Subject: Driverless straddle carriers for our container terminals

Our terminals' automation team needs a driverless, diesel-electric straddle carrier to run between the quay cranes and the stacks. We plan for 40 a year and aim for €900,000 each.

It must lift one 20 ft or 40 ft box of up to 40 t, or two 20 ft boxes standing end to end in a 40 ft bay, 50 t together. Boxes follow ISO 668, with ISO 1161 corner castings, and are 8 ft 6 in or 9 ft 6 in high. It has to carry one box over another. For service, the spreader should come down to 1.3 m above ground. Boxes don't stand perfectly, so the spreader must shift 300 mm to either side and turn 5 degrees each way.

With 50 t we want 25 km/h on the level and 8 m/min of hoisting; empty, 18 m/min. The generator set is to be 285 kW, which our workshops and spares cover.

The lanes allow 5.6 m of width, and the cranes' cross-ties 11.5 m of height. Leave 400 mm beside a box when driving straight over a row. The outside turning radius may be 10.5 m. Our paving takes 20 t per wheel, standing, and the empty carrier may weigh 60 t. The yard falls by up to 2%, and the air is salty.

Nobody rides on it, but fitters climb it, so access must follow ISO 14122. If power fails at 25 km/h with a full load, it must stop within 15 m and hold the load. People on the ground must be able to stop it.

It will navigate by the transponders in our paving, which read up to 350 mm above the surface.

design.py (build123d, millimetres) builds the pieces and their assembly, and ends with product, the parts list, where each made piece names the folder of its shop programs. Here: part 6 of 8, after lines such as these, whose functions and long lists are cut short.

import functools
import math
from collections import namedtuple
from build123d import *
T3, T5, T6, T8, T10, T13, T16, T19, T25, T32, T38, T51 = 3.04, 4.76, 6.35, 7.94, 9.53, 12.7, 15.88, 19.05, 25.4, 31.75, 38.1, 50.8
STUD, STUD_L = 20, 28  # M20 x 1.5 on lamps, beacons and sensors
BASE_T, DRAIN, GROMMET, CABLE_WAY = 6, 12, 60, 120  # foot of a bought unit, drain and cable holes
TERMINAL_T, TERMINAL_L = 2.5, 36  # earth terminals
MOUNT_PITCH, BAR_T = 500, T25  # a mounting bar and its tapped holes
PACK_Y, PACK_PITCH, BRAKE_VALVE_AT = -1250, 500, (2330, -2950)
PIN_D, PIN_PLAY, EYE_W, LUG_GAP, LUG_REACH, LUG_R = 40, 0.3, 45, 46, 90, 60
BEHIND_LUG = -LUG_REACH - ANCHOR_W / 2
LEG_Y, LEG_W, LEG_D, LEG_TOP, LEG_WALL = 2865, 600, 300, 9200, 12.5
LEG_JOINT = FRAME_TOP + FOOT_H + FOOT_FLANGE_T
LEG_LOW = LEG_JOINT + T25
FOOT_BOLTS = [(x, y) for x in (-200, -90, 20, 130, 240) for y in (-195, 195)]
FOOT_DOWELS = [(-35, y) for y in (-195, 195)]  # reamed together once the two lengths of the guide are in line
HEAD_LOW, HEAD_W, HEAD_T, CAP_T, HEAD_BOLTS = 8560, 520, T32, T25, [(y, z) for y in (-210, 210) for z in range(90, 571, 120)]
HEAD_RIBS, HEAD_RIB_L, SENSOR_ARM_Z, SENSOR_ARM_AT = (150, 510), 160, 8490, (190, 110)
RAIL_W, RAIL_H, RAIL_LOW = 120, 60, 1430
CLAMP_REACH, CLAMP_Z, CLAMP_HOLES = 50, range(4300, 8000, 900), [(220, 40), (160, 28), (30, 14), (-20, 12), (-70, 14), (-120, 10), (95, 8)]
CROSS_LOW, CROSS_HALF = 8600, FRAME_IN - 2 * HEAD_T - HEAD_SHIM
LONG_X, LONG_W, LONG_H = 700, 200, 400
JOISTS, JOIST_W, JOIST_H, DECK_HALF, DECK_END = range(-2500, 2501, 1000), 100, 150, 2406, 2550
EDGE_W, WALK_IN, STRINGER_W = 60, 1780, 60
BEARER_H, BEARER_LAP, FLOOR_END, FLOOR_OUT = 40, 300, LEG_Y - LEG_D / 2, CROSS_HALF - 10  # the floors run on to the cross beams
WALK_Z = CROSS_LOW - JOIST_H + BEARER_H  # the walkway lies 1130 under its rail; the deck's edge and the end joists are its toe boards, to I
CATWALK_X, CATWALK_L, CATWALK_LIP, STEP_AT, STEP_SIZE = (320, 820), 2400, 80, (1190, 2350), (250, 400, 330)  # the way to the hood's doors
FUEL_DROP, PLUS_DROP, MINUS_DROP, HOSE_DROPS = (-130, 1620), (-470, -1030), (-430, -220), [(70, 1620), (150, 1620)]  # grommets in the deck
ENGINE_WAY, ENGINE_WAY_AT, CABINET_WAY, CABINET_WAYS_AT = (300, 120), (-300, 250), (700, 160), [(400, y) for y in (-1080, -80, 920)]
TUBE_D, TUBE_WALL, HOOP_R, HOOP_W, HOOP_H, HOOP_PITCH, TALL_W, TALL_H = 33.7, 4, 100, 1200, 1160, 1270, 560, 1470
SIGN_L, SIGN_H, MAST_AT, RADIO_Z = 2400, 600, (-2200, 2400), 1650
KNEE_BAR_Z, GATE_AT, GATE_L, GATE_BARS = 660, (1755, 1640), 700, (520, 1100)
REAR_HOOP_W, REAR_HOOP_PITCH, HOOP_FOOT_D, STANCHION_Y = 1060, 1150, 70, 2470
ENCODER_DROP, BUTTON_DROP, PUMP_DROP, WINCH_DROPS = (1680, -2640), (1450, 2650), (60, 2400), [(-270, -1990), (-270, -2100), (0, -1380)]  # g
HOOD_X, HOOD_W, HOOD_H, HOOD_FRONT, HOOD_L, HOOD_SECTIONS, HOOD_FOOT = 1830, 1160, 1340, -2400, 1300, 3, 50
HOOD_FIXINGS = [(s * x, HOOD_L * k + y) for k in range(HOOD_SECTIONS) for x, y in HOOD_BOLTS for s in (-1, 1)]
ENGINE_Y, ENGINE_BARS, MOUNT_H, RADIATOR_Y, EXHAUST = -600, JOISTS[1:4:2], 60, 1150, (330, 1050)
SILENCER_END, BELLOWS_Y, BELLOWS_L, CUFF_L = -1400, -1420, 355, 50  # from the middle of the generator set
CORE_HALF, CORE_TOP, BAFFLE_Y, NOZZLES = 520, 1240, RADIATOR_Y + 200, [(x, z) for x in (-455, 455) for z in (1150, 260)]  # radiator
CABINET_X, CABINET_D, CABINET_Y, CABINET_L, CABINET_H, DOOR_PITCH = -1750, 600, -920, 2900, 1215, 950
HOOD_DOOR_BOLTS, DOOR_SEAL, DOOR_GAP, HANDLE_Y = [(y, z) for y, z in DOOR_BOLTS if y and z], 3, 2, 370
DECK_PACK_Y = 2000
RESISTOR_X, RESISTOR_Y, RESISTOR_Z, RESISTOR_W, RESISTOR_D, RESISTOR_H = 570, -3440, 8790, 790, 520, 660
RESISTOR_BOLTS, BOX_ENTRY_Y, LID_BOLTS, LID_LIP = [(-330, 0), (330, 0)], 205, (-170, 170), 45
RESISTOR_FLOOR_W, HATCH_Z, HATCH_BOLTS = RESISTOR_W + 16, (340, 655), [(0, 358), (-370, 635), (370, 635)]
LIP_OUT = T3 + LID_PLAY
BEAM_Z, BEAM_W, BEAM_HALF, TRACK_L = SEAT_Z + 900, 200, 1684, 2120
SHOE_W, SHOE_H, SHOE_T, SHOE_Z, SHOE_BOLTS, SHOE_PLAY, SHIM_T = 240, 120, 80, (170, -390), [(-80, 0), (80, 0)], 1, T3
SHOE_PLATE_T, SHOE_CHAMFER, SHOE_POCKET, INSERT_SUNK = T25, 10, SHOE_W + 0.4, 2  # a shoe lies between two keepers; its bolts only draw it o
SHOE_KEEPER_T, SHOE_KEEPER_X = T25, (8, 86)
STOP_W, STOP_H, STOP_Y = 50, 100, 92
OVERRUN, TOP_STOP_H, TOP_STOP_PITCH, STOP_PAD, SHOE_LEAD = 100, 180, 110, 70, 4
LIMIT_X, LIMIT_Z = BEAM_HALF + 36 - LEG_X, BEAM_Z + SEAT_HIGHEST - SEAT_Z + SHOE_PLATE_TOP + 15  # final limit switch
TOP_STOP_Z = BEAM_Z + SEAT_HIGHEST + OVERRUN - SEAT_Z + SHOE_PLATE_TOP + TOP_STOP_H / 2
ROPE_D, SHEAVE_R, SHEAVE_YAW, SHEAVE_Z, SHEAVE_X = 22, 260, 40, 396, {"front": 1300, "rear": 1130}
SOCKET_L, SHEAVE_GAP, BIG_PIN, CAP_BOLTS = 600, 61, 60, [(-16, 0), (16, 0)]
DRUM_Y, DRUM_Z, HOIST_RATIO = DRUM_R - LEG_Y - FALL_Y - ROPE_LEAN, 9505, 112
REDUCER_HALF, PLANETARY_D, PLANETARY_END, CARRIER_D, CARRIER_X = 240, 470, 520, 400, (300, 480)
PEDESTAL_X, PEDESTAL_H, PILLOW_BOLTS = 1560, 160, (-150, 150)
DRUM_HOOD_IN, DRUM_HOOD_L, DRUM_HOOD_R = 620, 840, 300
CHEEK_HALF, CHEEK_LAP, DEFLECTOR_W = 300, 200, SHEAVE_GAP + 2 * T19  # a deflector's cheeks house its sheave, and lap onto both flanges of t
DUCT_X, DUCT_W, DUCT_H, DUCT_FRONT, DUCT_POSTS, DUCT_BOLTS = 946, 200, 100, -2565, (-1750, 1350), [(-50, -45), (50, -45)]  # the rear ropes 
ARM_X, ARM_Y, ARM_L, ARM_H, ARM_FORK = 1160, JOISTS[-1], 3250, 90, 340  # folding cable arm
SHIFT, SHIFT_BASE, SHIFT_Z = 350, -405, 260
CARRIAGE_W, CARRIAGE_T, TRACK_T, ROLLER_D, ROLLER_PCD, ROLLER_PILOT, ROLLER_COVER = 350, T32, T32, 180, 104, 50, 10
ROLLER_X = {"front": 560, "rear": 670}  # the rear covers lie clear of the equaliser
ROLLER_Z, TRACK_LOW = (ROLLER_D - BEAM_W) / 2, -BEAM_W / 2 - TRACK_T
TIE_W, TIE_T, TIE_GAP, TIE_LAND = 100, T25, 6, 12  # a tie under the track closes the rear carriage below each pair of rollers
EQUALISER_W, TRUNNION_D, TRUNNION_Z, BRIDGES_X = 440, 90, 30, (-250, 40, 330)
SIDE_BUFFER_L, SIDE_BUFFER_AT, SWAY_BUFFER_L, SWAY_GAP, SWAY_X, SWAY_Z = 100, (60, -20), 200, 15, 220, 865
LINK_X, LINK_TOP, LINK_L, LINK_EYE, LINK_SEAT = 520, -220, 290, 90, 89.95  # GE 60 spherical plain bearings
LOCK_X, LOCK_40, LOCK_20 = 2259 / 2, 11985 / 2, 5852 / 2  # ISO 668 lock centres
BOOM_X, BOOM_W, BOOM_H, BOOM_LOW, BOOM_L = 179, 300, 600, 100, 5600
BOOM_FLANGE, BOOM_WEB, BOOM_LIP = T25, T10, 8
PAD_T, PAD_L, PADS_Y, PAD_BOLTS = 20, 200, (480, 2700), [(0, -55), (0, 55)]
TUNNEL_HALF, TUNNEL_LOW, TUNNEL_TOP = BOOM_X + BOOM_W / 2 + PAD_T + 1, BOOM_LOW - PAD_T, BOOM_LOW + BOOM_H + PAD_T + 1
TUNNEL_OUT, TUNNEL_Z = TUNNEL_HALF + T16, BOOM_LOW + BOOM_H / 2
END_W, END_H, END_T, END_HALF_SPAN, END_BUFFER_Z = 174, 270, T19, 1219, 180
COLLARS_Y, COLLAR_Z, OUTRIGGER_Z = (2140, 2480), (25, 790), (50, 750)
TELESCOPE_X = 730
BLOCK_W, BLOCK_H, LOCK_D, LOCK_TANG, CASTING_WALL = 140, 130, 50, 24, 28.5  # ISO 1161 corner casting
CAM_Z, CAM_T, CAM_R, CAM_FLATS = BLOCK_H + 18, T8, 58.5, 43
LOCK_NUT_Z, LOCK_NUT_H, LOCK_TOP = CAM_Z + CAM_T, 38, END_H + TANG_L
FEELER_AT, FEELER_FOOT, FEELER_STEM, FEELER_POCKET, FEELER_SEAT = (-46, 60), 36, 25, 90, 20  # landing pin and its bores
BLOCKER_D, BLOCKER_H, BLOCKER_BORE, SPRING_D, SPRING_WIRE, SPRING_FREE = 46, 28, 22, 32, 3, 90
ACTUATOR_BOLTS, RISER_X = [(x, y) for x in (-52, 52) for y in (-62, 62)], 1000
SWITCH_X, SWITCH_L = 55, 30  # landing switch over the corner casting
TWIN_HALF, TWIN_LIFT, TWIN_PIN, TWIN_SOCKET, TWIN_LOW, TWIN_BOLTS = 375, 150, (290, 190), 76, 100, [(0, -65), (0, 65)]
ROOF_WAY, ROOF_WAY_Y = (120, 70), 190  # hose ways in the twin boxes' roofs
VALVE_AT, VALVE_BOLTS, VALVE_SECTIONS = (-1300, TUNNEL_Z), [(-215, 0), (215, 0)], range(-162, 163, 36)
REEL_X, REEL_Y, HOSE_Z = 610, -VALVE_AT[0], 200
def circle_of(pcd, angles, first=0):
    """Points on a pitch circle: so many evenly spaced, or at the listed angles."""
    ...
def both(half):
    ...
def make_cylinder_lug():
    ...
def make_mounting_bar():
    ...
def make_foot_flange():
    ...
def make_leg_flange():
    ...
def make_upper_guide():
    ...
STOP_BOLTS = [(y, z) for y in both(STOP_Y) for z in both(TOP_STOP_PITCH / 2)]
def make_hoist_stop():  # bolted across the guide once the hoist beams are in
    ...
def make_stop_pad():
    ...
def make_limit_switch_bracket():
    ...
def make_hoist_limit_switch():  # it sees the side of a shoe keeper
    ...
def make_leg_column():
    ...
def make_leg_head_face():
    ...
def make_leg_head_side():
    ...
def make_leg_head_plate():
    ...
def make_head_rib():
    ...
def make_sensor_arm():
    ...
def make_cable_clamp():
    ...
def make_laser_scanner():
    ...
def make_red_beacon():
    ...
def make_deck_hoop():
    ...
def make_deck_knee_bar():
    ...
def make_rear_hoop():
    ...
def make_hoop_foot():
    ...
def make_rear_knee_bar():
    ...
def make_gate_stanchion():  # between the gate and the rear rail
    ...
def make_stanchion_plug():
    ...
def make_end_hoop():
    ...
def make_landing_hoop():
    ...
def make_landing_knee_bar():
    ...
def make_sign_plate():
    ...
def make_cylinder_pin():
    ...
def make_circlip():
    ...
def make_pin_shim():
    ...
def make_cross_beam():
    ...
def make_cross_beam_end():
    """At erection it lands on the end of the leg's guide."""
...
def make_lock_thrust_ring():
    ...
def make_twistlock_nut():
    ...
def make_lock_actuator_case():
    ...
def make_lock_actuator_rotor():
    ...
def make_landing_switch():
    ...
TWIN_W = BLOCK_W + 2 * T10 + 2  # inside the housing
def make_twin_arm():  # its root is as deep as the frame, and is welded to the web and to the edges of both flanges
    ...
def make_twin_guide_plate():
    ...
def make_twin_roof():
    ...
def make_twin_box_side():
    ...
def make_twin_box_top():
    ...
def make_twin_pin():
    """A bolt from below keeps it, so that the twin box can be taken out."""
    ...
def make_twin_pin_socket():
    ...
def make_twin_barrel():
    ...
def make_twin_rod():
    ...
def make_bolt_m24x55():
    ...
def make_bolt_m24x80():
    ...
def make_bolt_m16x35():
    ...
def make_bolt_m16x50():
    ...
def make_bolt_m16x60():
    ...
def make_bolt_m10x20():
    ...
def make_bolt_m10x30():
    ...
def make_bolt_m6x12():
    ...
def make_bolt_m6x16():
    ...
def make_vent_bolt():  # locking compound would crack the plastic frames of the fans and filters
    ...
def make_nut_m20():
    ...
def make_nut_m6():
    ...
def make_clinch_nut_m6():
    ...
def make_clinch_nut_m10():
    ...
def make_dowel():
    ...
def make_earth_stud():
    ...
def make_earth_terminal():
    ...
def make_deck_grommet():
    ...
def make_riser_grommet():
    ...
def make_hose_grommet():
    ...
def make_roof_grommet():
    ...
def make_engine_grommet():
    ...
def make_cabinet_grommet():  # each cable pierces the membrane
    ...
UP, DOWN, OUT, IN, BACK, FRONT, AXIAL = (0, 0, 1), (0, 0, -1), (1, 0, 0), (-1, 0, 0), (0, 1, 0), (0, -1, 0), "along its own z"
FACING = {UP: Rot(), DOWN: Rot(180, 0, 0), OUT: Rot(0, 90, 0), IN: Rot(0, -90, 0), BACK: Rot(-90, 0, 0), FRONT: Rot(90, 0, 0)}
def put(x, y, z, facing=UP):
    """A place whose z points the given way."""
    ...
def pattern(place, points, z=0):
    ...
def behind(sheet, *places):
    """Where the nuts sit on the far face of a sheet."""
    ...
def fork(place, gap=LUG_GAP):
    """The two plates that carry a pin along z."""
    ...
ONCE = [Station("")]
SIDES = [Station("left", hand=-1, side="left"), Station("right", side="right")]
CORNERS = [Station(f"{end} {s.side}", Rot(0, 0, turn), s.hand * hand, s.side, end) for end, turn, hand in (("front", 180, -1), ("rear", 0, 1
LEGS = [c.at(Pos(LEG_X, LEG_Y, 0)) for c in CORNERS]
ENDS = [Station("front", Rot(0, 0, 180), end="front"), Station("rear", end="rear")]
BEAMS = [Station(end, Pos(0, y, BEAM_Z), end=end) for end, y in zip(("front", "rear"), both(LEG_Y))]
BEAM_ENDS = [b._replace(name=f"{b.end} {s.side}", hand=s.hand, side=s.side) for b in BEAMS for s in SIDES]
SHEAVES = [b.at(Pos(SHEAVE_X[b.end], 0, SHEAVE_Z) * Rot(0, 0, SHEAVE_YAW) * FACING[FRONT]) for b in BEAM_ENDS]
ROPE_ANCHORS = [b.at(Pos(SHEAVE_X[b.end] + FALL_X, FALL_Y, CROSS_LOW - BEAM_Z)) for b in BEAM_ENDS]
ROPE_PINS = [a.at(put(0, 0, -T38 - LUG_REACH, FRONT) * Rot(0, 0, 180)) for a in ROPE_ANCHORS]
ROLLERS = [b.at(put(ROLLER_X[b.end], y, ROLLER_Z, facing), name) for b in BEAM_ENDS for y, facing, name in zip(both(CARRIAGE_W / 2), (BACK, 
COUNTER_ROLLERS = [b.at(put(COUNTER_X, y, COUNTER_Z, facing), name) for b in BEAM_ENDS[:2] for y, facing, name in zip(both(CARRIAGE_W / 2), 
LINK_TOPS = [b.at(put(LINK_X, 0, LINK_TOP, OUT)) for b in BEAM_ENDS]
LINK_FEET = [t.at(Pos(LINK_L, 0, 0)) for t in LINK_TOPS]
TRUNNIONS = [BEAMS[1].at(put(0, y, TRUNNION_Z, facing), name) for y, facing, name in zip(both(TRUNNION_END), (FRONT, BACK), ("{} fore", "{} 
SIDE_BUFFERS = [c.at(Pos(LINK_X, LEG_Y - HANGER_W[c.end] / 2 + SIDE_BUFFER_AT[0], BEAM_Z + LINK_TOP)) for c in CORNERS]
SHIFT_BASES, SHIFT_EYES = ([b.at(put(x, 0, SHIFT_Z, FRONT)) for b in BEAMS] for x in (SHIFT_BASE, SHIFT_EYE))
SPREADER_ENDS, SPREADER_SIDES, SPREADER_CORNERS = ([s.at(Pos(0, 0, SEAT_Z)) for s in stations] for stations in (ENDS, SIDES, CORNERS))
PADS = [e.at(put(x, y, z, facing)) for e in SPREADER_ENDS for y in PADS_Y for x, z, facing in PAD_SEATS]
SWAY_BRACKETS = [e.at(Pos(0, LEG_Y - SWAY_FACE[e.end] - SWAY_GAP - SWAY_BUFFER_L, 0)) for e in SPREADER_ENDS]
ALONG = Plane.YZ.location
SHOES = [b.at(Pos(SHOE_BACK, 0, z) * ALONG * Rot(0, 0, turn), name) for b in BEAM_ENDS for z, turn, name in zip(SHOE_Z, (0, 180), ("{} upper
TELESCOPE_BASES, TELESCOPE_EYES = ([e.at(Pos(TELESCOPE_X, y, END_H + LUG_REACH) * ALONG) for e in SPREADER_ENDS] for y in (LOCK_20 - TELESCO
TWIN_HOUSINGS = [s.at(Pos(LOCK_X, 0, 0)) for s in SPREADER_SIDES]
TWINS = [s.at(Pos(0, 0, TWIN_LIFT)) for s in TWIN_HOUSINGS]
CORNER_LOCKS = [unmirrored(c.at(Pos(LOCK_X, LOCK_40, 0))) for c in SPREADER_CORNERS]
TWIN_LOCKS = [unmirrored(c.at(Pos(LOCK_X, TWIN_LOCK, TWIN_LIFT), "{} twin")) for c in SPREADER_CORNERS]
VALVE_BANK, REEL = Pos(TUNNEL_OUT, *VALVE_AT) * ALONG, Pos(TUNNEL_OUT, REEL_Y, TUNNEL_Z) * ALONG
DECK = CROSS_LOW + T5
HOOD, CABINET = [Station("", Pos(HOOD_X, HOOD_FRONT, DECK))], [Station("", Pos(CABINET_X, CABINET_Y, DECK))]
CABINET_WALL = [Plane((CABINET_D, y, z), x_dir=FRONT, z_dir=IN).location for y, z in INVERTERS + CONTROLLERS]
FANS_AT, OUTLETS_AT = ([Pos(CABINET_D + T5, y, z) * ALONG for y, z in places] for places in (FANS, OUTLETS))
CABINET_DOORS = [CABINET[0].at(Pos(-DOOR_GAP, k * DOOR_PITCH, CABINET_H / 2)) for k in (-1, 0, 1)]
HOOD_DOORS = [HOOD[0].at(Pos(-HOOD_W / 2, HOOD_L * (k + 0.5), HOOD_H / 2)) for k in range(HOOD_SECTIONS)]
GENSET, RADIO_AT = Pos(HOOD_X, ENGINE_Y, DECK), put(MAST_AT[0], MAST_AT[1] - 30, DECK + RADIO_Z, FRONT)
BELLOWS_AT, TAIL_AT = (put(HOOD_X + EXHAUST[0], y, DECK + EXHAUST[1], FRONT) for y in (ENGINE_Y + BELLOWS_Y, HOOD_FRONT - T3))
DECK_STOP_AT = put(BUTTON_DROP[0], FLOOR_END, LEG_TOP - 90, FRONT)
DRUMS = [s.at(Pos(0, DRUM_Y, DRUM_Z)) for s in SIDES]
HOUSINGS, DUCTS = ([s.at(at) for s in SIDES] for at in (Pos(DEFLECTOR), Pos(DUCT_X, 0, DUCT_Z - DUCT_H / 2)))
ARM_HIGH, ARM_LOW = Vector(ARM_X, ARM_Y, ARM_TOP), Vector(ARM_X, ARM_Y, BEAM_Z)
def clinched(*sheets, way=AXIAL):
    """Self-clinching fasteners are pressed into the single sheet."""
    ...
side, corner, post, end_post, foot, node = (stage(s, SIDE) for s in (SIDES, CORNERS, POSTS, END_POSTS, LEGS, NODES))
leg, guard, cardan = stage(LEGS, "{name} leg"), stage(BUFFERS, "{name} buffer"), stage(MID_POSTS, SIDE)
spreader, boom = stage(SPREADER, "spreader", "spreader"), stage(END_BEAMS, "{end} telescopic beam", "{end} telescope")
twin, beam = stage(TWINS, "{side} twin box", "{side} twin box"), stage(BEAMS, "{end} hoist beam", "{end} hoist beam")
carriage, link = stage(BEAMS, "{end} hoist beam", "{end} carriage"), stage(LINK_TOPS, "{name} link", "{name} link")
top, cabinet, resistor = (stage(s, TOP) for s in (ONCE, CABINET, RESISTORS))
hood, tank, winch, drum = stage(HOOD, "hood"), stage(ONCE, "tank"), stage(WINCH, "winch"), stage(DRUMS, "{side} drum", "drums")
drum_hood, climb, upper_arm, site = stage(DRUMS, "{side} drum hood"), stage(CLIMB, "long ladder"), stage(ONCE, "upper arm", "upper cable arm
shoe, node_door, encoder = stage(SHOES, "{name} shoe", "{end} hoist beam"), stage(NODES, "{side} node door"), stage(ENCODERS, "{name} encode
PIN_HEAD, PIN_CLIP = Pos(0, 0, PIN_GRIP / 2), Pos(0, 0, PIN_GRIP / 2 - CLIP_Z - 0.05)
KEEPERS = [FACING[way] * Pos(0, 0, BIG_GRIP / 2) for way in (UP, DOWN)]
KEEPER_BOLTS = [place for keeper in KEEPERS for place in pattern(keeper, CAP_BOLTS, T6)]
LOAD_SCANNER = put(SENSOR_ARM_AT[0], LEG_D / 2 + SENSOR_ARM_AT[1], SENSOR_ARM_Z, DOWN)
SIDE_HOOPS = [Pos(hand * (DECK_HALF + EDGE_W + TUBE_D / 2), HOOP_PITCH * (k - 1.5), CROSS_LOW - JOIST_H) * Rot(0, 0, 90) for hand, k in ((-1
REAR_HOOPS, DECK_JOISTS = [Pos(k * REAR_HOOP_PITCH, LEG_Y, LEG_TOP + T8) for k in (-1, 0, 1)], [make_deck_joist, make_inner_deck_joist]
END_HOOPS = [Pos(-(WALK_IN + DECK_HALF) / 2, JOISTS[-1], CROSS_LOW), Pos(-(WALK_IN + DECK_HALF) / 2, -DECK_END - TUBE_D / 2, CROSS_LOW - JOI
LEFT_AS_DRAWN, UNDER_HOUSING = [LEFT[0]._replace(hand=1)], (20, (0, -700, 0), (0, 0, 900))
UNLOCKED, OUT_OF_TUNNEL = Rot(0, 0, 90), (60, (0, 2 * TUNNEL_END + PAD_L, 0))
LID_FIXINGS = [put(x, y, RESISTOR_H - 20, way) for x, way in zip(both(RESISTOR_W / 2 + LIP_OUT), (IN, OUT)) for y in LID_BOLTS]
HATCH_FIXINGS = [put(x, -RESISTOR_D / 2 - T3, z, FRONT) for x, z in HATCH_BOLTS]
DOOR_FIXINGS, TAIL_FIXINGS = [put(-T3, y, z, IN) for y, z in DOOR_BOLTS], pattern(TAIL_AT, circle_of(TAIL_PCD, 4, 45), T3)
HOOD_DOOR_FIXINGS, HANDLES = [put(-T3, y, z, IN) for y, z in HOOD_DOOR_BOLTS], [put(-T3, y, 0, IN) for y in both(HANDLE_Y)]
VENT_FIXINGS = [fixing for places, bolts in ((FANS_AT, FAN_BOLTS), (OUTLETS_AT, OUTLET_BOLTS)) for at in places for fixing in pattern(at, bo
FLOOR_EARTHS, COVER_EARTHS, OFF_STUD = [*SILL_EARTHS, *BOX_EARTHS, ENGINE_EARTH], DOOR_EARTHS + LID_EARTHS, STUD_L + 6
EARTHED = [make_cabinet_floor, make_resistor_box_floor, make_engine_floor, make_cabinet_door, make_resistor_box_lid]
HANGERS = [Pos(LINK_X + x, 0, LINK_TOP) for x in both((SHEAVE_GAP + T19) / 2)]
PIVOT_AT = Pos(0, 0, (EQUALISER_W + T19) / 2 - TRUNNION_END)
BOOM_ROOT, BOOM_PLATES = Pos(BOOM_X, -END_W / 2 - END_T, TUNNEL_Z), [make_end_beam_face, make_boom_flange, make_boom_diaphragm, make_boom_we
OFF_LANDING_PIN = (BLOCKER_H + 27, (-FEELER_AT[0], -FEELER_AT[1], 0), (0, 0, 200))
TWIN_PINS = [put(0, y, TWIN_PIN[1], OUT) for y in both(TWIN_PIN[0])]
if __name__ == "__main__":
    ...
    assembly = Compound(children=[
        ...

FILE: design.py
        *leg(make_leg_head_plate, Pos(-LEG_W / 2 - HEAD_T, 0, HEAD_LOW), way=IN, weld=[make_leg_head_side]),  # Leg head plate
        *leg(make_head_rib, *[Pos(-LEG_W / 2, 0, HEAD_LOW + z) * Rot(a, 0, 0) * Pos(0, LEG_D / 2, 0) for z in HEAD_RIBS for a in (0, 180)], way=OUT, weld=[make_leg_head_plate, make_leg_head_face]),  # Head rib
        *leg(make_sensor_arm, Pos(0, LEG_D / 2, SENSOR_ARM_Z), at=LEGS[:1], way=BACK, weld=[make_leg_head_face]),  # Sensor arm
        *leg(make_upper_guide, Pos(-(LEG_W + RAIL_H) / 2, 0, LEG_JOINT), way=IN, weld=[make_leg_column, make_leg_head_side]),  # Upper guide
        *leg(make_stop_pad, *[Pos(-LEG_W / 2, y, TOP_STOP_Z) for y in both(STOP_Y)], way=IN, weld=[make_leg_column]),  # Stop pad
        *leg(make_limit_switch_bracket, Pos(LIMIT_X, LEG_D / 2, LIMIT_Z), at=LEGS[2:3], way=BACK, weld=[make_leg_column]),  # Limit switch bracket
        *leg(make_cable_clamp, *[Pos(0, -LEG_D / 2, z) for z in CLAMP_Z], at=LEGS[2:], way=FRONT, weld=[make_leg_column]),  # Cable clamp
        *leg(make_red_beacon, Pos(90, 0, LEG_TOP), at=LEGS[:2]),  # Red beacon
        *leg(make_hoist_limit_switch, put(LIMIT_X, LEG_D / 2 + T13, LIMIT_Z, BACK), at=LEGS[2:3], way=BACK),  # Hoist limit switch
        *leg(make_laser_scanner, LOAD_SCANNER, at=LEGS[:1], way=DOWN),  # Laser scanner
        *leg(make_nut_m20, *behind(T10, LOAD_SCANNER), at=LEGS[:1]),  # Nut M20, thread lock
        *foot(make_bolt_m24x55, *pattern(Pos(), FOOT_BOLTS, LEG_LOW), way=AXIAL, then=lambda p: (70, (0, p.Y, 0), (700, 0, 0))),  # Bolt M24x55, thread lock
        *foot(make_dowel, *pattern(Pos(), FOOT_DOWELS, LEG_JOINT - 35), way=AXIAL, then=lambda p: (70, (0, p.Y, 0), (700, 0, 0)), press=[make_foot_flange, make_leg_flange]),  # Dowel
        # Spreader frame
        *spreader(make_spreader_flange, Pos(0, 0, TUNNEL_LOW - T16), at=SPREADER_ENDS, weld=[make_spreader_flange]),  # Spreader flange
        *spreader(make_centre_web, Pos(-T16 / 2, 0, 0), at=SPREADER_ENDS, weld=[make_spreader_flange, make_centre_web]),  # Centre web
        *spreader(make_spreader_flange, Pos(0, 0, TUNNEL_TOP), at=SPREADER_ENDS, weld=[make_spreader_flange, make_centre_web]),  # Spreader flange
        *spreader(make_spreader_web, Pos(TUNNEL_HALF, 0, 0), at=SPREADER_CORNERS, way=OUT, weld=[make_spreader_flange, make_spreader_web]),  # Spreader web
        *spreader(make_spreader_collar, *[Pos(0, y, 0) for y in COLLARS_Y], at=SPREADER_ENDS, way=BACK, weld=[make_spreader_flange, make_spreader_web]),  # Spreader collar
        *spreader(make_pad_bearer, put(BOOM_X, PADS_Y[0], TUNNEL_TOP + T16, DOWN), put(BOOM_X, PADS_Y[1], TUNNEL_LOW - T16), at=SPREADER_ENDS, way=[UP, DOWN], weld=[make_spreader_flange]),  # Pad bearer
        *spreader(make_sway_bracket, at=SWAY_BRACKETS, weld=[make_spreader_flange]),  # Sway bracket
        *spreader(make_sway_gusset, *[Pos(x, -T25, 0) for x in (0, *both(TUNNEL_HALF))], at=SWAY_BRACKETS, weld=[make_spreader_flange, make_sway_bracket]),  # Sway gusset
        *spreader(make_spreader_outrigger, Pos(LINK_X - (SHEAVE_GAP + T19) / 2, 0, 0), at=SPREADER_CORNERS, way=OUT, weld=[make_spreader_collar]),  # Spreader outrigger
        *spreader(make_outrigger_spacer, *[Pos(LINK_X, y, 0) for y in COLLARS_Y], at=SPREADER_CORNERS, way=OUT, weld=[make_spreader_outrigger]),  # Outrigger spacer
        *spreader(make_spreader_outrigger, Pos(LINK_X + (SHEAVE_GAP + T19) / 2, 0, 0), at=SPREADER_CORNERS, way=OUT, weld=[make_outrigger_spacer]),  # Spreader outrigger
        *spreader(make_twin_arm, Pos(0, TWIN_HALF + 1 + T16 / 2, 0), at=SPREADER_CORNERS, way=OUT, weld=[make_spreader_flange, make_spreader_web]),  # Twin arm
        *spreader(make_twin_guide_plate, *[Pos(x, 0, 0) for x in both((TWIN_W + T13) / 2)], at=TWIN_HOUSINGS, weld=[make_twin_arm]),  # Twin guide plate
        *spreader(make_twin_roof, Pos(0, 0, TUNNEL_TOP), at=TWIN_HOUSINGS, weld=[make_twin_arm, make_twin_guide_plate]),  # Twin roof
        *spreader(make_telescope_bracket, Pos(0, BEHIND_LUG, TUNNEL_OUT - TELESCOPE_X), at=TELESCOPE_BASES, weld=[make_spreader_web]),  # Telescope bracket
        *spreader(make_cylinder_lug, *fork(Pos()), at=TELESCOPE_BASES, way=BACK, weld=[make_telescope_bracket]),  # Cylinder lug
        *spreader(make_wear_pad, at=PADS[0::4] + PADS[1::4], then=OUT_OF_TUNNEL),  # Wear pad

        *spreader(make_side_pad, at=PADS[2::4] + PADS[3::4], then=OUT_OF_TUNNEL),  # Side pad
        *spreader(make_pad_insert, *pattern(Pos(), PAD_BOLTS), at=PADS, then=OUT_OF_TUNNEL),  # Pad insert
        *spreader(make_bolt_m10x30, *pattern(FACING[DOWN], PAD_BOLTS, T16), at=PADS[2::4], way=AXIAL, then=OUT_OF_TUNNEL),  # Bolt M10x30, thread lock
        *spreader(make_bolt_m10x30, *pattern(FACING[DOWN], PAD_BOLTS, T16), at=[p for k, p in enumerate(PADS) if k % 4 != 2], way=AXIAL),  # Bolt M10x30, thread lock
        *spreader(make_sway_buffer, *[put(x, 0, SWAY_Z, BACK) for x in both(SWAY_X)], at=SWAY_BRACKETS, way=AXIAL),  # Sway buffer
        *spreader(make_spreader_valve_bank, VALVE_BANK, way=OUT),  # Spreader valve bank
        *spreader(make_bolt_m10x20, *pattern(VALVE_BANK, VALVE_BOLTS, BASE_T), way=AXIAL),  # Bolt M10x20, thread lock
        *spreader(make_hose_reel, REEL, at=SPREADER_ENDS, way=OUT),  # Hose reel
        *spreader(make_bolt_m10x20, *pattern(REEL, VALVE_BOLTS, BASE_T), at=SPREADER_ENDS, way=AXIAL),  # Bolt M10x20, thread lock
        # Twin-lift boxes, raised and unlocked
        *twin(make_twin_box_top, Pos(0, 0, END_H)),  # Twin box top
        *twin(make_twin_box_side, *[Pos(x, 0, 0) for x in both((BLOCK_W + T10) / 2)], weld=[make_twin_box_top]),  # Twin box side
        *twin(make_twin_pin_socket, *TWIN_PINS, way=DOWN, weld=[make_twin_box_side]),  # Twin pin socket
        *twin(make_lock_block, at=TWIN_LOCKS, way=DOWN, weld=[make_twin_box_side]),  # Lock block
        *twin(make_lock_seat, at=TWIN_LOCKS, press=[make_lock_block]),  # Lock seat
        *twin(make_centring_bush, at=TWIN_LOCKS, way=DOWN, press=[make_lock_block]),  # Centring bush
        *twin(make_guide_spigot, at=TWIN_LOCKS, way=DOWN, press=[make_centring_bush]),  # Guide spigot
        *twin(make_landing_switch, Pos(SWITCH_X, 0, 1), at=TWIN_LOCKS, way=DOWN),  # Landing switch
        *twin(make_landing_spring, Pos(*FEELER_AT, FEELER_SEAT), at=TWIN_LOCKS, way=DOWN),  # Landing spring
        *twin(make_landing_pin, Pos(*FEELER_AT, 0), at=TWIN_LOCKS, on="{name} landing pin", way=DOWN),  # Landing pin
        *twin(make_blocking_collar, Pos(*FEELER_AT, BLOCK_H), at=TWIN_LOCKS, on="{name} landing pin", then=OFF_LANDING_PIN),  # Blocking collar
        *twin(make_nut_m20, Pos(*FEELER_AT, BLOCK_H + BLOCKER_H), at=TWIN_LOCKS, on="{name} landing pin", then=OFF_LANDING_PIN),  # Nut M20, thread lock
        *twin(make_lock_thrust_ring, at=TWIN_LOCKS, on="{name} lock"),  # Lock thrust ring
        *twin(make_lock_cam, Pos(0, 0, CAM_Z) * UNLOCKED, at=TWIN_LOCKS, on="{name} lock", then=(45, (8, -1, 0), (0, 0, 200))),  # Lock cam
        *twin(make_twistlock, UNLOCKED, at=TWIN_LOCKS, on="{name} lock", way=DOWN),  # Twistlock
        *twin(make_twistlock_nut, Pos(0, 0, LOCK_NUT_Z), at=TWIN_LOCKS, on="{name} lock"),  # Twistlock nut
        *twin(make_lock_actuator_case, Pos(0, 0, END_H), at=TWIN_LOCKS),  # Lock actuator case
        *twin(make_lock_actuator_rotor, Pos(0, 0, END_H) * UNLOCKED, at=TWIN_LOCKS, on="{name} lock", also=make_lock_actuator_case),  # Lock actuator rotor
        *twin(make_bolt_m10x20, *pattern(Pos(), ACTUATOR_BOLTS, END_H + 8), at=TWIN_LOCKS, way=AXIAL),  # Bolt M10x20, thread lock
        *spreader(make_twin_pin, *TWIN_PINS, at=TWINS, on="{side} twin box", way=AXIAL),  # Twin pin
        *spreader(make_bolt_m10x30, *[at * put(TWIN_SOCKET / 2, 0, 0, OUT) for at in TWIN_PINS], at=TWINS, on="{side} twin box", way=AXIAL),  # Bolt M10x30, thread lock
        *spreader(make_roof_grommet, *[Pos(0, y, TUNNEL_TOP + T13) * Rot(0, 0, 90) for y in both(ROOF_WAY_Y)], at=TWIN_HOUSINGS),  # Roof grommet
        *spreader(make_twin_barrel, Pos(0, 0, TUNNEL_TOP + T13), at=TWIN_HOUSINGS),  # Twin barrel
        *spreader(make_twin_rod, Pos(0, 0, TUNNEL_TOP + T13), at=TWIN_HOUSINGS, on="{side} twin box", also=make_twin_barrel),  # Twin rod
        *spreader(make_bolt_m10x20, *pattern(Pos(), TWIN_BOLTS, TUNNEL_TOP + T13 + 8), at=TWIN_HOUSINGS, way=AXIAL),  # Bolt M10x20, thread lock
        # Telescopic beams with their end beams, locked
        *boom(make_end_beam_core, put(BOOM_X, 0, TUNNEL_Z, BACK)),  # End beam core
        *boom(make_end_beam_face, *[Pos(0, y, 0) for y in both((END_W + END_T) / 2)], weld=[make_end_beam_core]),  # End beam face
        *boom(make_boom_flange, *[BOOM_ROOT * Pos(0, 0, z) for z in both((BOOM_H - BOOM_FLANGE) / 2)], way=FRONT, weld=BOOM_PLATES),  # Boom flange
        *boom(make_boom_diaphragm, *[Pos(BOOM_X, y - LOCK_40, TUNNEL_Z) for y in PAD_FIXINGS], way=OUT, weld=BOOM_PLATES),  # Boom diaphragm
        *boom(make_boom_web, *[BOOM_ROOT * Pos(x, y, 0) for x in both((BOOM_W - BOOM_WEB) / 2 - BOOM_LIP) for y in (0, -BOOM_L / 2)], way=[IN, IN, OUT, OUT], weld=BOOM_PLATES),  # Boom web
        *boom(make_lock_block, at=CORNER_LOCKS, way=DOWN, weld=[make_end_beam_face]),  # Lock block
        *boom(make_end_beam_sole, Pos(0, 0, 40), way=DOWN, weld=[make_end_beam_face]),  # End beam sole
        *boom(make_short_end_top, Pos(LOCK_X, 0, END_H), weld=[make_end_beam_face, make_end_beam_core]),  # Short end top
        *boom(make_long_end_top, Rot(0, 0, 180) * Pos(LOCK_X, 0, END_H), weld=[make_end_beam_face, make_end_beam_core]),  # Long end top
        *boom(make_end_beam_cap, Pos(BLOCK_W / 2, 0, 0), at=CORNER_LOCKS, way=OUT, weld=[make_end_beam_face]),  # End beam cap
        *boom(make_cylinder_lug, *fork(Pos()), at=TELESCOPE_EYES, way=BACK, weld=[make_short_end_top]),  # Cylinder lug
        *boom(make_lock_seat, at=CORNER_LOCKS, press=[make_lock_block]),  # Lock seat
        *boom(make_centring_bush, at=CORNER_LOCKS, way=DOWN, press=[make_lock_block]),  # Centring bush
        *boom(make_guide_spigot, at=CORNER_LOCKS, way=DOWN, press=[make_centring_bush]),  # Guide spigot
        *boom(make_landing_switch, Pos(SWITCH_X, 0, 1), at=CORNER_LOCKS, way=DOWN),  # Landing switch
        *boom(make_side_buffer, put(BLOCK_W / 2 + T19, 0, END_BUFFER_Z, OUT), at=CORNER_LOCKS, way=OUT),  # Side buffer
        *boom(make_riser_grommet, *[Pos(x, 0, END_H) for x in both(RISER_X)]),  # Riser grommet
        *boom(make_hose_grommet, put(REEL_X, -END_W / 2 - END_T, HOSE_Z, FRONT), way=FRONT, then=(40, (600, 0, 0))),  # Hose grommet
        *boom(make_landing_spring, Pos(*FEELER_AT, FEELER_SEAT), at=CORNER_LOCKS, way=DOWN),  # Landing spring
        *boom(make_landing_pin, Pos(*FEELER_AT, 0), at=CORNER_LOCKS, on="{name} landing pin", way=DOWN),  # Landing pin
        *boom(make_blocking_collar, Pos(*FEELER_AT, BLOCK_H), at=CORNER_LOCKS, on="{name} landing pin", then=OFF_LANDING_PIN),  # Blocking collar
        *boom(make_nut_m20, Pos(*FEELER_AT, BLOCK_H + BLOCKER_H), at=CORNER_LOCKS, on="{name} landing pin", then=OFF_LANDING_PIN),  # Nut M20, thread lock
        *boom(make_lock_thrust_ring, at=CORNER_LOCKS, on="{name} lock"),  # Lock thrust ring
        *boom(make_lock_cam, Pos(0, 0, CAM_Z), at=CORNER_LOCKS, on="{name} lock", then=(45, (-1, -8, 0), (0, 0, 200))),  # Lock cam
        *boom(make_twistlock, at=CORNER_LOCKS, on="{name} lock", way=DOWN),  # Twistlock
        *boom(make_twistlock_nut, Pos(0, 0, LOCK_NUT_Z), at=CORNER_LOCKS, on="{name} lock"),  # Twistlock nut
        *boom(make_lock_actuator_case, Pos(0, 0, END_H), at=CORNER_LOCKS),  # Lock actuator case
        *boom(make_lock_actuator_rotor, Pos(0, 0, END_H), at=CORNER_LOCKS, on="{name} lock", also=make_lock_actuator_case),  # Lock actuator rotor
        *boom(make_bolt_m10x20, *pattern(Pos(), ACTUATOR_BOLTS, END_H + 8), at=CORNER_LOCKS, way=AXIAL),  # Bolt M10x20, thread lock
        *spreader(make_telescope_barrel, at=TELESCOPE_BASES, way=BACK, then=(118, (7000, 0, 0))),  # Telescope barrel
        *spreader(make_telescope_rod, at=TELESCOPE_EYES, on="{end} telescope", also=make_telescope_barrel),  # Telescope rod
        *spreader(make_cylinder_pin, PIN_HEAD, at=TELESCOPE_BASES),  # Cylinder pin
        *spreader(make_pin_shim, PIN_CLIP, at=TELESCOPE_BASES, way=DOWN),  # Pin shim
        *spreader(make_circlip, PIN_CLIP, at=TELESCOPE_BASES, way=DOWN),  # Circlip
        *spreader(make_cylinder_pin, PIN_HEAD, at=TELESCOPE_EYES, on="{end} telescope"),  # Cylinder pin
        *spreader(make_pin_shim, PIN_CLIP, at=TELESCOPE_EYES, on="{end} telescope", way=DOWN),  # Pin shim
        *spreader(make_circlip, PIN_CLIP, at=TELESCOPE_EYES, on="{end} telescope", way=DOWN),  # Circlip
        # Hoist beams and shift carriages
        *beam(make_hoist_beam, FACING[OUT]),  # Hoist beam
        *beam(make_roller_track, Pos(0, 0, -BEAM_W / 2), way=DOWN, weld=[make_hoist_beam]),  # Roller track
        *beam(make_shoe_plate, Pos(BEAM_HALF, 0, 0), at=BEAM_ENDS, way=OUT, weld=[make_hoist_beam]),  # Shoe plate
        *beam(make_shoe_keeper, *[Pos(BEAM_HALF, y, 0) for y in both((SHOE_POCKET + SHOE_KEEPER_T) / 2)], at=BEAM_ENDS, way=[FRONT, BACK], weld=[make_shoe_plate]),  # Shoe keeper
        *beam(make_beam_knee, Pos(BEAM_HALF, 0, -BEAM_W / 2), at=BEAM_ENDS, way=DOWN, weld=[make_hoist_beam, make_shoe_plate]),  # Beam knee
        *beam(make_sheave_base, put(0, BEAM_W / 2 - SHEAVE_Z, 0, BACK), at=SHEAVES, way=BACK, weld=[make_hoist_beam]),  # Sheave base
        *beam(make_sheave_cheek, *fork(Pos(), SHEAVE_GAP), at=SHEAVES, way=BACK, weld=[make_sheave_base]),  # Sheave cheek
        *beam(make_shift_lug, *fork(Pos()), at=SHIFT_EYES, way=BACK, weld=[make_hoist_beam]),  # Shift lug
        *beam(make_arm_lug, *fork(Pos(ARM_X, ARM_Y - LEG_Y, 0) * ALONG * Rot(0, 0, 90)), at=BEAMS[1:], way=FRONT, weld=[make_hoist_beam]),  # Arm lug
        *carriage(make_front_carriage_plate, *[Pos(0, y, 0) for y in both((CARRIAGE_W + CARRIAGE_T) / 2)], at=BEAMS[:1], way=[FRONT, BACK]),  # Front carriage plate
        *carriage(make_rear_carriage_plate, *[Pos(0, y, 0) for y in both((CARRIAGE_W + CARRIAGE_T) / 2)], at=BEAMS[1:], way=[FRONT, BACK]),  # Rear carriage plate
        *carriage(make_equaliser_trunnion, at=TRUNNIONS, weld=[make_rear_carriage_plate]),  # Equaliser trunnion
        *carriage(make_carriage_bridge, *[Pos(x, 0, BEAM_W / 2 + 5) for x in BRIDGES_X], put(SHIFT_BASE - LUG_REACH, 0, SHIFT_Z, IN), weld=[make_front_carriage_plate, make_rear_carriage_plate]),  # Carriage bridge
        *carriage(make_carriage_tie, Pos(ROLLER_X["rear"], 0, TRACK_LOW - TIE_GAP), at=BEAM_ENDS[2:], way=DOWN, weld=[make_rear_carriage_plate]),  # Carriage tie
        *carriage(make_cylinder_lug, *fork(Rot(0, 0, -90)), at=SHIFT_BASES, way=BACK, weld=[make_carriage_bridge]),  # Cylinder lug
        *carriage(make_carriage_hanger, *HANGERS, at=BEAM_ENDS[:2], way=DOWN, weld=[make_front_carriage_plate]),  # Carriage hanger
        *carriage(make_equaliser_plate, *[Pos(0, y, 0) for y in both((EQUALISER_W + T19) / 2)], at=BEAMS[1:], on="equaliser", way=[FRONT, BACK]),  # Equaliser plate
        *carriage(make_equaliser_boss, PIVOT_AT, at=TRUNNIONS, on="equaliser", bench=[make_equaliser_plate], weld=[make_equaliser_plate]),  # Equaliser boss
        *carriage(make_equaliser_hanger, *HANGERS, at=BEAM_ENDS[2:], on="equaliser", way=DOWN, weld=[make_equaliser_plate]),  # Equaliser hanger
        *carriage(make_hanger_spacer, Pos(0, -20, 0), at=SIDE_BUFFERS, on="{hanger}", way=DOWN, weld=[make_carriage_hanger, make_equaliser_hanger]),  # Hanger spacer
        *carriage(make_track_roller_stud, at=ROLLERS, way=OUT, then=(270, (0, 0, -300))),  # Track roller stud
        *carriage(make_track_roller, at=ROLLERS, on="{name} roller", also=make_track_roller_stud),  # Track roller
        *carriage(make_roller_cover, put(0, 0, -CARRIAGE_T, DOWN), at=ROLLERS, way=DOWN),  # Roller cover
        *carriage(make_bolt_m16x60, *pattern(FACING[DOWN], circle_of(ROLLER_PCD, 4, 45), CARRIAGE_T + ROLLER_COVER), at=ROLLERS, way=AXIAL),  # Bolt M16x60, thread lock
        *carriage(make_counter_roller_stud, at=COUNTER_ROLLERS, then=(70, (300, 0, 0))),  # Counter roller stud
        *carriage(make_counter_roller, at=COUNTER_ROLLERS, on="{name} roller", also=make_counter_roller_stud),  # Counter roller
        *carriage(make_counter_roller_nut, put(0, 0, -CARRIAGE_T, DOWN), at=COUNTER_ROLLERS, way=DOWN),  # Counter roller nut
        *carriage(make_side_buffer, put(-SHEAVE_GAP / 2 - T19, 0, SIDE_BUFFER_AT[1], IN), at=SIDE_BUFFERS, on="{hanger}", way=IN, then=(30, (0, 0, -300))),  # Side buffer
        *carriage(make_pivot_ring, at=TRUNNIONS, press=[make_equaliser_trunnion]),  # Pivot ring
        *carriage(make_pivot_bush, PIVOT_AT, at=TRUNNIONS, on="equaliser", also=make_pivot_ring, press=[make_equaliser_boss]),  # Pivot bush
        *carriage(make_pin_keeper, at=TRUNNIONS),  # Pin keeper
        *carriage(make_bolt_m10x20, *pattern(Pos(), CAP_BOLTS, T6), at=TRUNNIONS, way=AXIAL),  # Bolt M10x20, thread lock
        *carriage(make_shift_barrel, at=SHIFT_BASES, way=BACK),  # Shift barrel
        *beam(make_shift_rod, at=SHIFT_EYES, also=make_shift_barrel),  # Shift rod
        *carriage(make_cylinder_pin, PIN_HEAD, at=SHIFT_BASES, then=(100, (0, 200, 0))),  # Cylinder pin
        *carriage(make_pin_shim, PIN_CLIP, at=SHIFT_BASES, way=DOWN, then=(20, (0, 200, 0))),  # Pin shim
        *carriage(make_circlip, PIN_CLIP, at=SHIFT_BASES, way=DOWN, then=(20, (0, 200, 0))),  # Circlip
        *beam(make_cylinder_pin, PIN_HEAD, at=SHIFT_EYES),  # Cylinder pin
        *beam(make_pin_shim, PIN_CLIP, at=SHIFT_EYES, way=DOWN),  # Pin shim
        *beam(make_circlip, PIN_CLIP, at=SHIFT_EYES, way=DOWN),  # Circlip
        *beam(make_sheave_bearing, at=SHEAVES, way=BACK),  # Sheave bearing
        *beam(make_sheave, at=SHEAVES, on="{name} sheave", also=make_sheave_bearing),  # Sheave
        *beam(make_load_pin, at=SHEAVES),  # Load pin
        *beam(make_pin_keeper, *KEEPERS, at=SHEAVES, way=AXIAL),  # Pin keeper
        *beam(make_bolt_m10x20, *KEEPER_BOLTS, at=SHEAVES, way=AXIAL),  # Bolt M10x20, thread lock
        # Suspension links
        *link(make_suspension_link, Pos(LINK_L / 2, 0, 0)),  # Suspension link
        *link(make_link_bearing_ring, press=[make_suspension_link]),  # Link bearing ring
        *link(make_link_bearing_ball, on="{hanger}", also=make_link_bearing_ring),  # Link bearing ball
        *link(make_link_bearing_ring, at=LINK_FEET, press=[make_suspension_link]),  # Link bearing ring
        *link(make_link_bearing_ball, at=LINK_FEET, on="spreader", also=make_link_bearing_ring),  # Link bearing ball
        *carriage(make_load_pin, at=LINK_TOPS, on="{hanger}"),  # Load pin
        *carriage(make_pin_keeper, *KEEPERS, at=LINK_TOPS, on="{hanger}", way=AXIAL),  # Pin keeper
        *carriage(make_bolt_m10x20, *KEEPER_BOLTS, at=LINK_TOPS, on="{hanger}", way=AXIAL),  # Bolt M10x20, thread lock
        *spreader(make_load_pin, at=LINK_FEET),  # Load pin
        *spreader(make_pin_keeper, *KEEPERS, at=LINK_FEET, way=AXIAL),  # Pin keeper
        *spreader(make_bolt_m10x20, *KEEPER_BOLTS, at=LINK_FEET, way=AXIAL),  # Bolt M10x20, thread lock
        # Guide shoes: slid in along the guides, and shimmed to them
        *shoe(make_guide_shoe),  # Guide shoe
        *shoe(make_shoe_insert, *pattern(Pos(), SHOE_BOLTS, INSERT_SUNK), way=DOWN),  # Shoe insert
        *site(make_shoe_shim, at=SHOES, on="{end} hoist beam", way=BACK),  # Shoe shim
        *site(make_bolt_m16x50, *pattern(FACING[DOWN], SHOE_BOLTS, SHIM_T + SHOE_PLATE_T), at=SHOES, on="{end} hoist beam", way=AXIAL),  # Bolt M16x50, thread lock
        *site(make_hoist_stop, Pos(-LEG_W / 2 - STOP_PAD, 0, TOP_STOP_Z), at=LEGS, way=IN, then=(60, (0, 2500, 0))),  # Hoist stop
        *site(make_bolt_m24x80, *[put(-LEG_W / 2 - STOP_PAD - T51, y, TOP_STOP_Z + z, IN) for y, z in STOP_BOLTS], at=LEGS, way=AXIAL, then=(90, (0, 2500, 0))),  # Bolt M24x80, thread lock
        # Top frame
        *top(make_cross_beam, put(0, LEG_Y, (CROSS_LOW + LEG_TOP) / 2, OUT), at=ENDS[:1]),  # Cross beam
        *top(make_long_beam, put(LONG_X, 0, CROSS_LOW + LONG_H / 2, BACK), at=SIDES, weld=[make_cross_beam]),  # Long beam
        *top(make_cross_beam, put(0, LEG_Y, (CROSS_LOW + LEG_TOP) / 2, OUT), at=ENDS[1:], weld=[make_long_beam]),  # Cross beam
        *top(make_cross_beam_end, Pos(CROSS_HALF, LEG_Y, HEAD_LOW), at=CORNERS, way=OUT, weld=[make_cross_beam]),  # Cross beam end
        *top(make_deflector_cheek, *[Pos(x, 0, 0) for x in both((SHEAVE_GAP + T19) / 2)], at=HOUSINGS, way=FRONT, weld=[make_cross_beam]),  # Deflector cheek
        *top(make_deflector_nose, Pos(0, -CHEEK_HALF, 0), at=HOUSINGS, way=FRONT, weld=[make_deflector_cheek]),  # Deflector nose
        *top(make_deck_joist, *[put(0, y, CROSS_LOW - JOIST_H / 2, OUT) for y in (JOISTS[0], JOISTS[-1])], way=DOWN, weld=[make_long_beam]),  # Deck joist
        *top(make_inner_deck_joist, *[put((DECK_HALF - WALK_IN) / 2, y, CROSS_LOW - JOIST_H / 2, OUT) for y in JOISTS[1:-1]], way=DOWN, weld=[make_long_beam]),  # Inner deck joist
        *top(make_deck_edge, put(DECK_HALF + EDGE_W / 2, 0, CROSS_LOW - JOIST_H / 2, BACK), at=SIDES, way=OUT, weld=DECK_JOISTS),  # Deck edge
        *top(make_walkway_bearer, *[put((BEARER_LAP - DECK_HALF - WALK_IN) / 2, y + math.copysign(JOIST_W, y), WALK_Z - BEARER_H / 2, OUT) for y in JOISTS[1:-1]], way=DOWN, weld=[make_inner_deck_joist, make_deck_edge]),  # Walkway bearer
        *top(make_deck_stringer, *[put(at + x, y + JOISTS.step / 2, CROSS_LOW - STRINGER_W / 2, BACK) for at, y in ((HOOD_X, JOISTS[3]), (0, JOISTS[4])) for x in both(MOUNT_PITCH / 2)], weld=DECK_JOISTS),  # Deck stringer
        *top(make_walkway_plate, Pos(0, 0, WALK_Z), at=CORNERS[::2], weld=[*DECK_JOISTS, make_walkway_bearer, make_deck_edge, make_walkway_plate]),  # Walkway plate
        *top(make_centre_floor, Pos(0, 0, CROSS_LOW), weld=DECK_JOISTS),  # Centre floor
        *top(make_engine_floor, Pos(0, 0, -T5), at=HOOD, weld=DECK_JOISTS),  # Engine floor
        *top(make_service_floor, Pos(0, 0, CROSS_LOW), weld=DECK_JOISTS),  # Service floor
        *top(make_ladder_landing, Pos(0, 0, CROSS_LOW), then=UNDER_HOUSING, weld=DECK_JOISTS),  # Ladder landing
        *top(make_aisle_floor, Pos(0, 0, CROSS_LOW), weld=DECK_JOISTS),  # Aisle floor
        *top(make_rear_floor, Pos(0, 0, CROSS_LOW), then=UNDER_HOUSING, weld=[*DECK_JOISTS, make_aisle_floor]),  # Rear floor
        *top(make_winch_floor, Pos(0, 0, CROSS_LOW), weld=[*DECK_JOISTS, make_centre_floor]),  # Winch floor
        *top(make_drum_floor, Pos(0, 0, CROSS_LOW), at=SIDES, weld=DECK_JOISTS),  # Drum floor
        *top(make_duct_bracket, *[Pos(0, y, 0) for y in DUCT_POSTS], at=DUCTS, weld=[make_long_beam]),  # Duct bracket
        *top(make_catwalk, *[Pos(0, FLOOR_END - 15 - CATWALK_L * k, CROSS_LOW + LONG_H) for k in (0, 1)], then=(20, (-100, 0, 0), (0, 0, 900)), weld=[make_long_beam, make_catwalk]),  # Catwalk
        *top(make_deck_step, Pos(*STEP_AT, DECK), at=SIDES, weld=[make_ladder_landing, make_rear_floor]),  # Deck step
        *top(make_gate_stanchion, Pos(GATE_AT[0], STANCHION_Y, DECK + HOOP_H / 2), weld=[make_ladder_landing]),  # Gate stanchion
        *top(make_stanchion_plug, Pos(GATE_AT[0], STANCHION_Y, DECK + HOOP_H), press=[make_gate_stanchion]),  # Stanchion plug
        *top(make_gate_post, Pos(*GATE_AT, DECK), weld=[make_ladder_landing]),  # Gate post
        *top(make_gate_leaf, Pos(*GATE_AT, DECK), on="gate", also=make_gate_post),  # Gate leaf
        *top(make_deck_grommet, *pattern(Pos(), [*CENTRE_DROPS, *WINCH_DROPS, PLUS_DROP, BUTTON_DROP, *[(x, ENCODER_DROP[1]) for x in both(ENCODER_DROP[0])]], DECK), way=AXIAL),  # Deck grommet
        *top(make_button_pad, DECK_STOP_AT, way=FRONT, weld=[make_cross_beam]),  # Button pad

        *top(make_clinch_nut_m10, *behind(T5, *pattern(Pos(), FLOOR_FIXINGS, DECK), *pattern(HOOD[0].place, HOOD_FIXINGS)), **clinched(make_centre_floor, make_engine_floor)),  # Clinch nut M10
        *top(make_mounting_bar, *[Pos(HOOD_X, y, DECK) for y in (*ENGINE_BARS, RADIATOR_Y)], *[Pos(0, DECK_PACK_Y + y, DECK) for y in both(PACK_PITCH / 2)], weld=[make_engine_floor, make_centre_floor]),  # Mounting bar
        *top(make_rope_anchor_plate, at=ROPE_ANCHORS, way=DOWN, weld=[make_cross_beam]),  # Rope anchor plate
        *top(make_cylinder_lug, *fork(Pos()), at=ROPE_PINS, way=BACK, weld=[make_rope_anchor_plate]),  # Cylinder lug
        *top(make_cylinder_lug, *fork(Pos(ARM_HIGH) * ALONG * Rot(0, 0, 180)), way=DOWN, weld=DECK_JOISTS),  # Cylinder lug
        *top(make_winch_bed_rib, *[Pos(x, LEG_D / 2 - LEG_Y, LEG_TOP) for x in both(REDUCER_HALF)], weld=[make_cross_beam]),  # Winch bed rib
        *top(make_winch_bed, Pos(0, DRUM_Y, LEG_TOP), weld=[make_cross_beam, make_winch_bed_rib]),  # Winch bed
        *top(make_drum_pedestal, put(PEDESTAL_X, DRUM_Y, LEG_TOP + PEDESTAL_H / 2, FRONT), at=SIDES, weld=[make_cross_beam]),  # Drum pedestal
        *top(make_drum_hood_lug, Pos(DRUM_HOOD_IN + T10, 0, 0), Pos(DRUM_HOOD_IN + DRUM_HOOD_L - T10 - T13, 0, 0), at=DRUMS, weld=[make_cross_beam]),  # Drum hood lug
        *top(make_mast, Pos(*MAST_AT, WALK_Z + T5), weld=[make_walkway_plate]),  # Mast
        *top(make_radio_pad, RADIO_AT, way=FRONT, weld=[make_mast]),  # Radio pad
        # Drive cabinet
        *cabinet(make_cabinet_floor, Pos(0, 0, -T5), weld=[*DECK_JOISTS, make_rear_floor]),  # Cabinet floor
        *cabinet(make_cabinet_end, *[Pos(0, y, 0) for y in both(CABINET_L / 2 - 8)], weld=[make_cabinet_floor]),  # Cabinet end
        *cabinet(make_cabinet_front, Pos(0, 0, CABINET_H / 2), weld=[make_cabinet_floor, make_cabinet_end]),  # Cabinet front
        *cabinet(make_cabinet_shell, weld=[make_cabinet_floor, make_cabinet_end, make_cabinet_front]),  # Cabinet shell
        *cabinet(make_clinch_nut_m10, *[put(CABINET_D + T5, y, z, OUT) for y, z in CABINET_FIXINGS], **clinched(make_cabinet_shell)),  # Clinch nut M10
        *cabinet(make_clinch_nut_m6, *behind(T5 + 5, *VENT_FIXINGS), **clinched(make_cabinet_shell)),  # Clinch nut M6
        *cabinet(make_clinch_nut_m6, *behind(T3 + DOOR_GAP + T5, *DOOR_FIXINGS), at=CABINET_DOORS, **clinched(make_cabinet_front)),  # Clinch nut M6
        *cabinet(make_cabinet_grommet, *[Pos(x, y, 0) * Rot(0, 0, 90) for x, y in CABINET_WAYS_AT], then=lambda p: (300, (0, round(p.Y / DOOR_PITCH) * DOOR_PITCH - p.Y, 0), (-1400, 0, 0))),  # Cabinet grommet
        *cabinet(make_cabinet_fan, *FANS_AT, way=OUT),  # Cabinet fan
        *cabinet(make_outlet_filter, *OUTLETS_AT, way=OUT),  # Outlet filter
        *cabinet(make_vent_bolt, *VENT_FIXINGS, way=AXIAL),  # Vent bolt, nylon patch
        *cabinet(make_rectifier, CABINET_WALL[0], way=IN),  # Rectifier
        *cabinet(make_inverter, *CABINET_WALL[1:4], way=IN),  # Inverter
        *cabinet(make_safety_controller, CABINET_WALL[4], way=IN),  # Safety controller
        *cabinet(make_vehicle_controller, CABINET_WALL[5], way=IN),  # Vehicle controller
        *cabinet(make_navigation_computer, CABINET_WALL[6], way=IN),  # Navigation computer
        *cabinet(make_bolt_m10x20, *[put(CABINET_D - BASE_T, y, z, IN) for y, z in CABINET_FIXINGS], way=AXIAL),  # Bolt M10x20, thread lock
        *cabinet(make_cabinet_door, at=CABINET_DOORS, way=IN),  # Cabinet door
        *cabinet(make_door_handle, *HANDLES, at=CABINET_DOORS, way=AXIAL, bench=[make_cabinet_door], weld=[make_cabinet_door]),  # Door handle
        *cabinet(make_door_spacer, *behind(T3, *DOOR_FIXINGS), at=CABINET_DOORS, **clinched(make_cabinet_door)),  # Door spacer
        *cabinet(make_cabinet_gasket, at=CABINET_DOORS, way=OUT, bench=[make_cabinet_door], glue=[make_cabinet_door]),  # Cabinet gasket
        *cabinet(make_bolt_m6x16, *DOOR_FIXINGS, at=CABINET_DOORS, way=AXIAL),  # Bolt M6x16, thread lock
        *top(make_deck_hoop, *SIDE_HOOPS, weld=[make_deck_edge]),  # Deck hoop
        *top(make_deck_knee_bar, *[at * put(0, 0, KNEE_BAR_Z, OUT) for at in SIDE_HOOPS], way=IN, weld=[make_deck_hoop]),  # Deck knee bar
        *top(make_hoop_foot, *[at * Pos(x, 0, -T8) for at in REAR_HOOPS for x in both(REAR_HOOP_W / 2)], weld=[make_cross_beam]),  # Hoop foot
        *top(make_rear_hoop, *REAR_HOOPS, weld=[make_hoop_foot]),  # Rear hoop
        *top(make_rear_knee_bar, *[at * put(0, 0, HOOP_H * k / 3, OUT) for at in REAR_HOOPS for k in (1, 2)], way=BACK, weld=[make_rear_hoop]),  # Rear knee bar
        *top(make_landing_hoop, END_HOOPS[0], weld=DECK_JOISTS),  # Landing hoop
        *top(make_end_hoop, END_HOOPS[1], way=FRONT, weld=DECK_JOISTS),  # End hoop
        *top(make_landing_knee_bar, *[END_HOOPS[0] * put(0, 0, TALL_H * k / 3, OUT) for k in (1, 2)], END_HOOPS[1] * put(0, 0, KNEE_BAR_Z, OUT), way=[BACK, BACK, FRONT], weld=[make_landing_hoop, make_end_hoop]),  # Landing knee bar
        *top(make_sign_plate, Pos(-DECK_HALF - EDGE_W - TUBE_D - T3, 100, 9180), way=IN, weld=[make_deck_knee_bar]),  # Sign plate
        *top(make_data_radio, RADIO_AT * Pos(0, 0, STUD_L + 2), way=FRONT),  # Data radio
        *top(make_deck_stop_button, DECK_STOP_AT * Pos(0, 0, STUD_L + 2), way=FRONT),  # Deck stop button
        # Braking resistors
        *resistor(make_resistor_bracket, *[Pos(x, 0, -T5) for x in both((RESISTOR_FLOOR_W + T10) / 2)], way=FRONT, weld=[make_cross_beam]),  # Resistor bracket
        *resistor(make_resistor_box_floor, Pos(0, 0, -T5), weld=[make_resistor_bracket]),  # Resistor box floor
        *resistor(make_clinch_nut_m10, *behind(T5, *pattern(Pos(), RESISTOR_BOLTS)), **clinched(make_resistor_box_floor)),  # Clinch nut M10
        *resistor(make_resistor_box_shell, weld=[make_resistor_box_floor]),  # Resistor box shell
        *resistor(make_resistor_box_back, Pos(0, RESISTOR_D / 2, 0), weld=[make_resistor_box_floor, make_resistor_box_shell]),  # Resistor box back
        *resistor(make_clinch_nut_m6, *behind(T3 + LIP_OUT, *LID_FIXINGS), *behind(2 * T3, *HATCH_FIXINGS), then=(10, (0, 0, 400)), **clinched(make_resistor_box_shell)),  # Clinch nut M6
        *resistor(make_deck_grommet, Pos(0, BOX_ENTRY_Y, 0)),  # Deck grommet
        *resistor(make_braking_resistor),  # Braking resistor
        *resistor(make_bolt_m10x20, *pattern(Pos(), RESISTOR_BOLTS, BASE_T), way=AXIAL),  # Bolt M10x20, thread lock
        *resistor(make_resistor_box_lid, Pos(0, 0, RESISTOR_H)),  # Resistor box lid
        *resistor(make_resistor_box_hatch, Pos(0, -RESISTOR_D / 2, 0), way=FRONT),  # Resistor box hatch
        *resistor(make_bolt_m6x12, *LID_FIXINGS, *HATCH_FIXINGS[1:], way=AXIAL),  # Bolt M6x12, thread lock
        *resistor(make_hatch_knob, HATCH_FIXINGS[0], way=AXIAL),  # Hatch knob
        # Earth studs
        *top(make_earth_stud, Pos(0, 0, -T5), at=FLOOR_EARTHS, **clinched(*EARTHED, way=DOWN)),  # Earth stud
        *top(make_earth_stud, Pos(0, 0, -T3), at=COVER_EARTHS, **clinched(*EARTHED, way=DOWN)),  # Earth stud
        *top(make_earth_terminal, at=FLOOR_EARTHS + COVER_EARTHS, bench=EARTHED),  # Earth terminal
        *top(make_nut_m6, Pos(0, 0, TERMINAL_T), at=FLOOR_EARTHS + COVER_EARTHS, bench=EARTHED),  # Nut M6, thread lock
        # Generator set under its hood, fuel, batteries and the spreader's power pack
        *top(make_engine_grommet, Pos(*ENGINE_WAY_AT, 0), at=HOOD),  # Engine grommet
        *top(make_engine_mount, *pattern(GENSET, GENSET_MOUNTS, BAR_T), way=AXIAL),  # Engine mount
        *top(make_generator_set, GENSET * Pos(0, 0, GENSET_LIFT)),  # Generator set
        *top(make_exhaust_bellows, BELLOWS_AT, way=FRONT, clamp=[make_generator_set]),  # Exhaust bellows
        *top(make_radiator, Pos(HOOD_X, RADIATOR_Y, DECK + BAR_T)),  # Radiator
        *top(make_bolt_m16x35, *pattern(GENSET, GENSET_MOUNTS, GENSET_LIFT + 16), *[Pos(HOOD_X + x, RADIATOR_Y, DECK + BAR_T + 16) for x in both(MOUNT_PITCH / 2)], way=AXIAL, then=lambda p: (45, (1.5 * (p.X - HOOD_X), 0, 0), (0, 0, 1800))),  # Bolt M16x35, thread lock
        *hood(make_hood_service_panel, *[Pos(0, HOOD_L * (k + 1), 0) * Rot(0, 0, 180) for k in range(HOOD_SECTIONS)], weld=[make_hood_service_panel]),  # Hood service panel
        *hood(make_clinch_nut_m6, *behind(2 * T3, *HOOD_DOOR_FIXINGS), at=HOOD_DOORS, **clinched(make_hood_service_panel)),  # Clinch nut M6
        *hood(make_hood_panel, *[Pos(0, HOOD_L * k, 0) for k in range(HOOD_SECTIONS)], weld=[make_hood_panel, make_hood_service_panel]),  # Hood panel
        *hood(make_radiator_baffle, Pos(0, BAFFLE_Y - HOOD_FRONT, 0), way=BACK, weld=[make_hood_panel, make_hood_service_panel]),  # Radiator baffle
        *hood(make_hood_end, way=FRONT, weld=[make_hood_panel, make_hood_service_panel]),  # Hood end
        *hood(make_hood_grille, Pos(0, HOOD_L * HOOD_SECTIONS, 0), way=BACK, weld=[make_hood_panel, make_hood_service_panel]),  # Hood grille
        *hood(make_clinch_nut_m6, *behind(2 * T3, *TAIL_FIXINGS), at=ONCE, **clinched(make_hood_end)),  # Clinch nut M6
        *hood(make_sign_plate, Pos(HOOD_W / 2, HOOD_L, 900), way=OUT, weld=[make_hood_panel]),  # Sign plate
        *hood(make_hood_door, at=HOOD_DOORS, way=IN),  # Hood door
        *hood(make_door_handle, *HANDLES, at=HOOD_DOORS, way=AXIAL, bench=[make_hood_door], weld=[make_hood_door]),  # Door handle
        *hood(make_bolt_m6x12, *HOOD_DOOR_FIXINGS, at=HOOD_DOORS, way=AXIAL),  # Bolt M6x12, thread lock
        *top(make_bolt_m10x20, *pattern(Pos(), HOOD_FIXINGS, T3), at=HOOD, way=AXIAL),  # Bolt M10x20, thread lock
        *top(make_tail_pipe_flange, TAIL_AT, way=FRONT),  # Tail pipe flange
        *top(make_tail_pipe, BELLOWS_AT * Pos(0, 0, BELLOWS_L - CUFF_L), way=FRONT, bench=[make_tail_pipe_flange], weld=[make_tail_pipe_flange], clamp=[make_exhaust_bellows]),  # Tail pipe
        *top(make_bolt_m6x12, *TAIL_FIXINGS, way=AXIAL),  # Bolt M6x12, thread lock
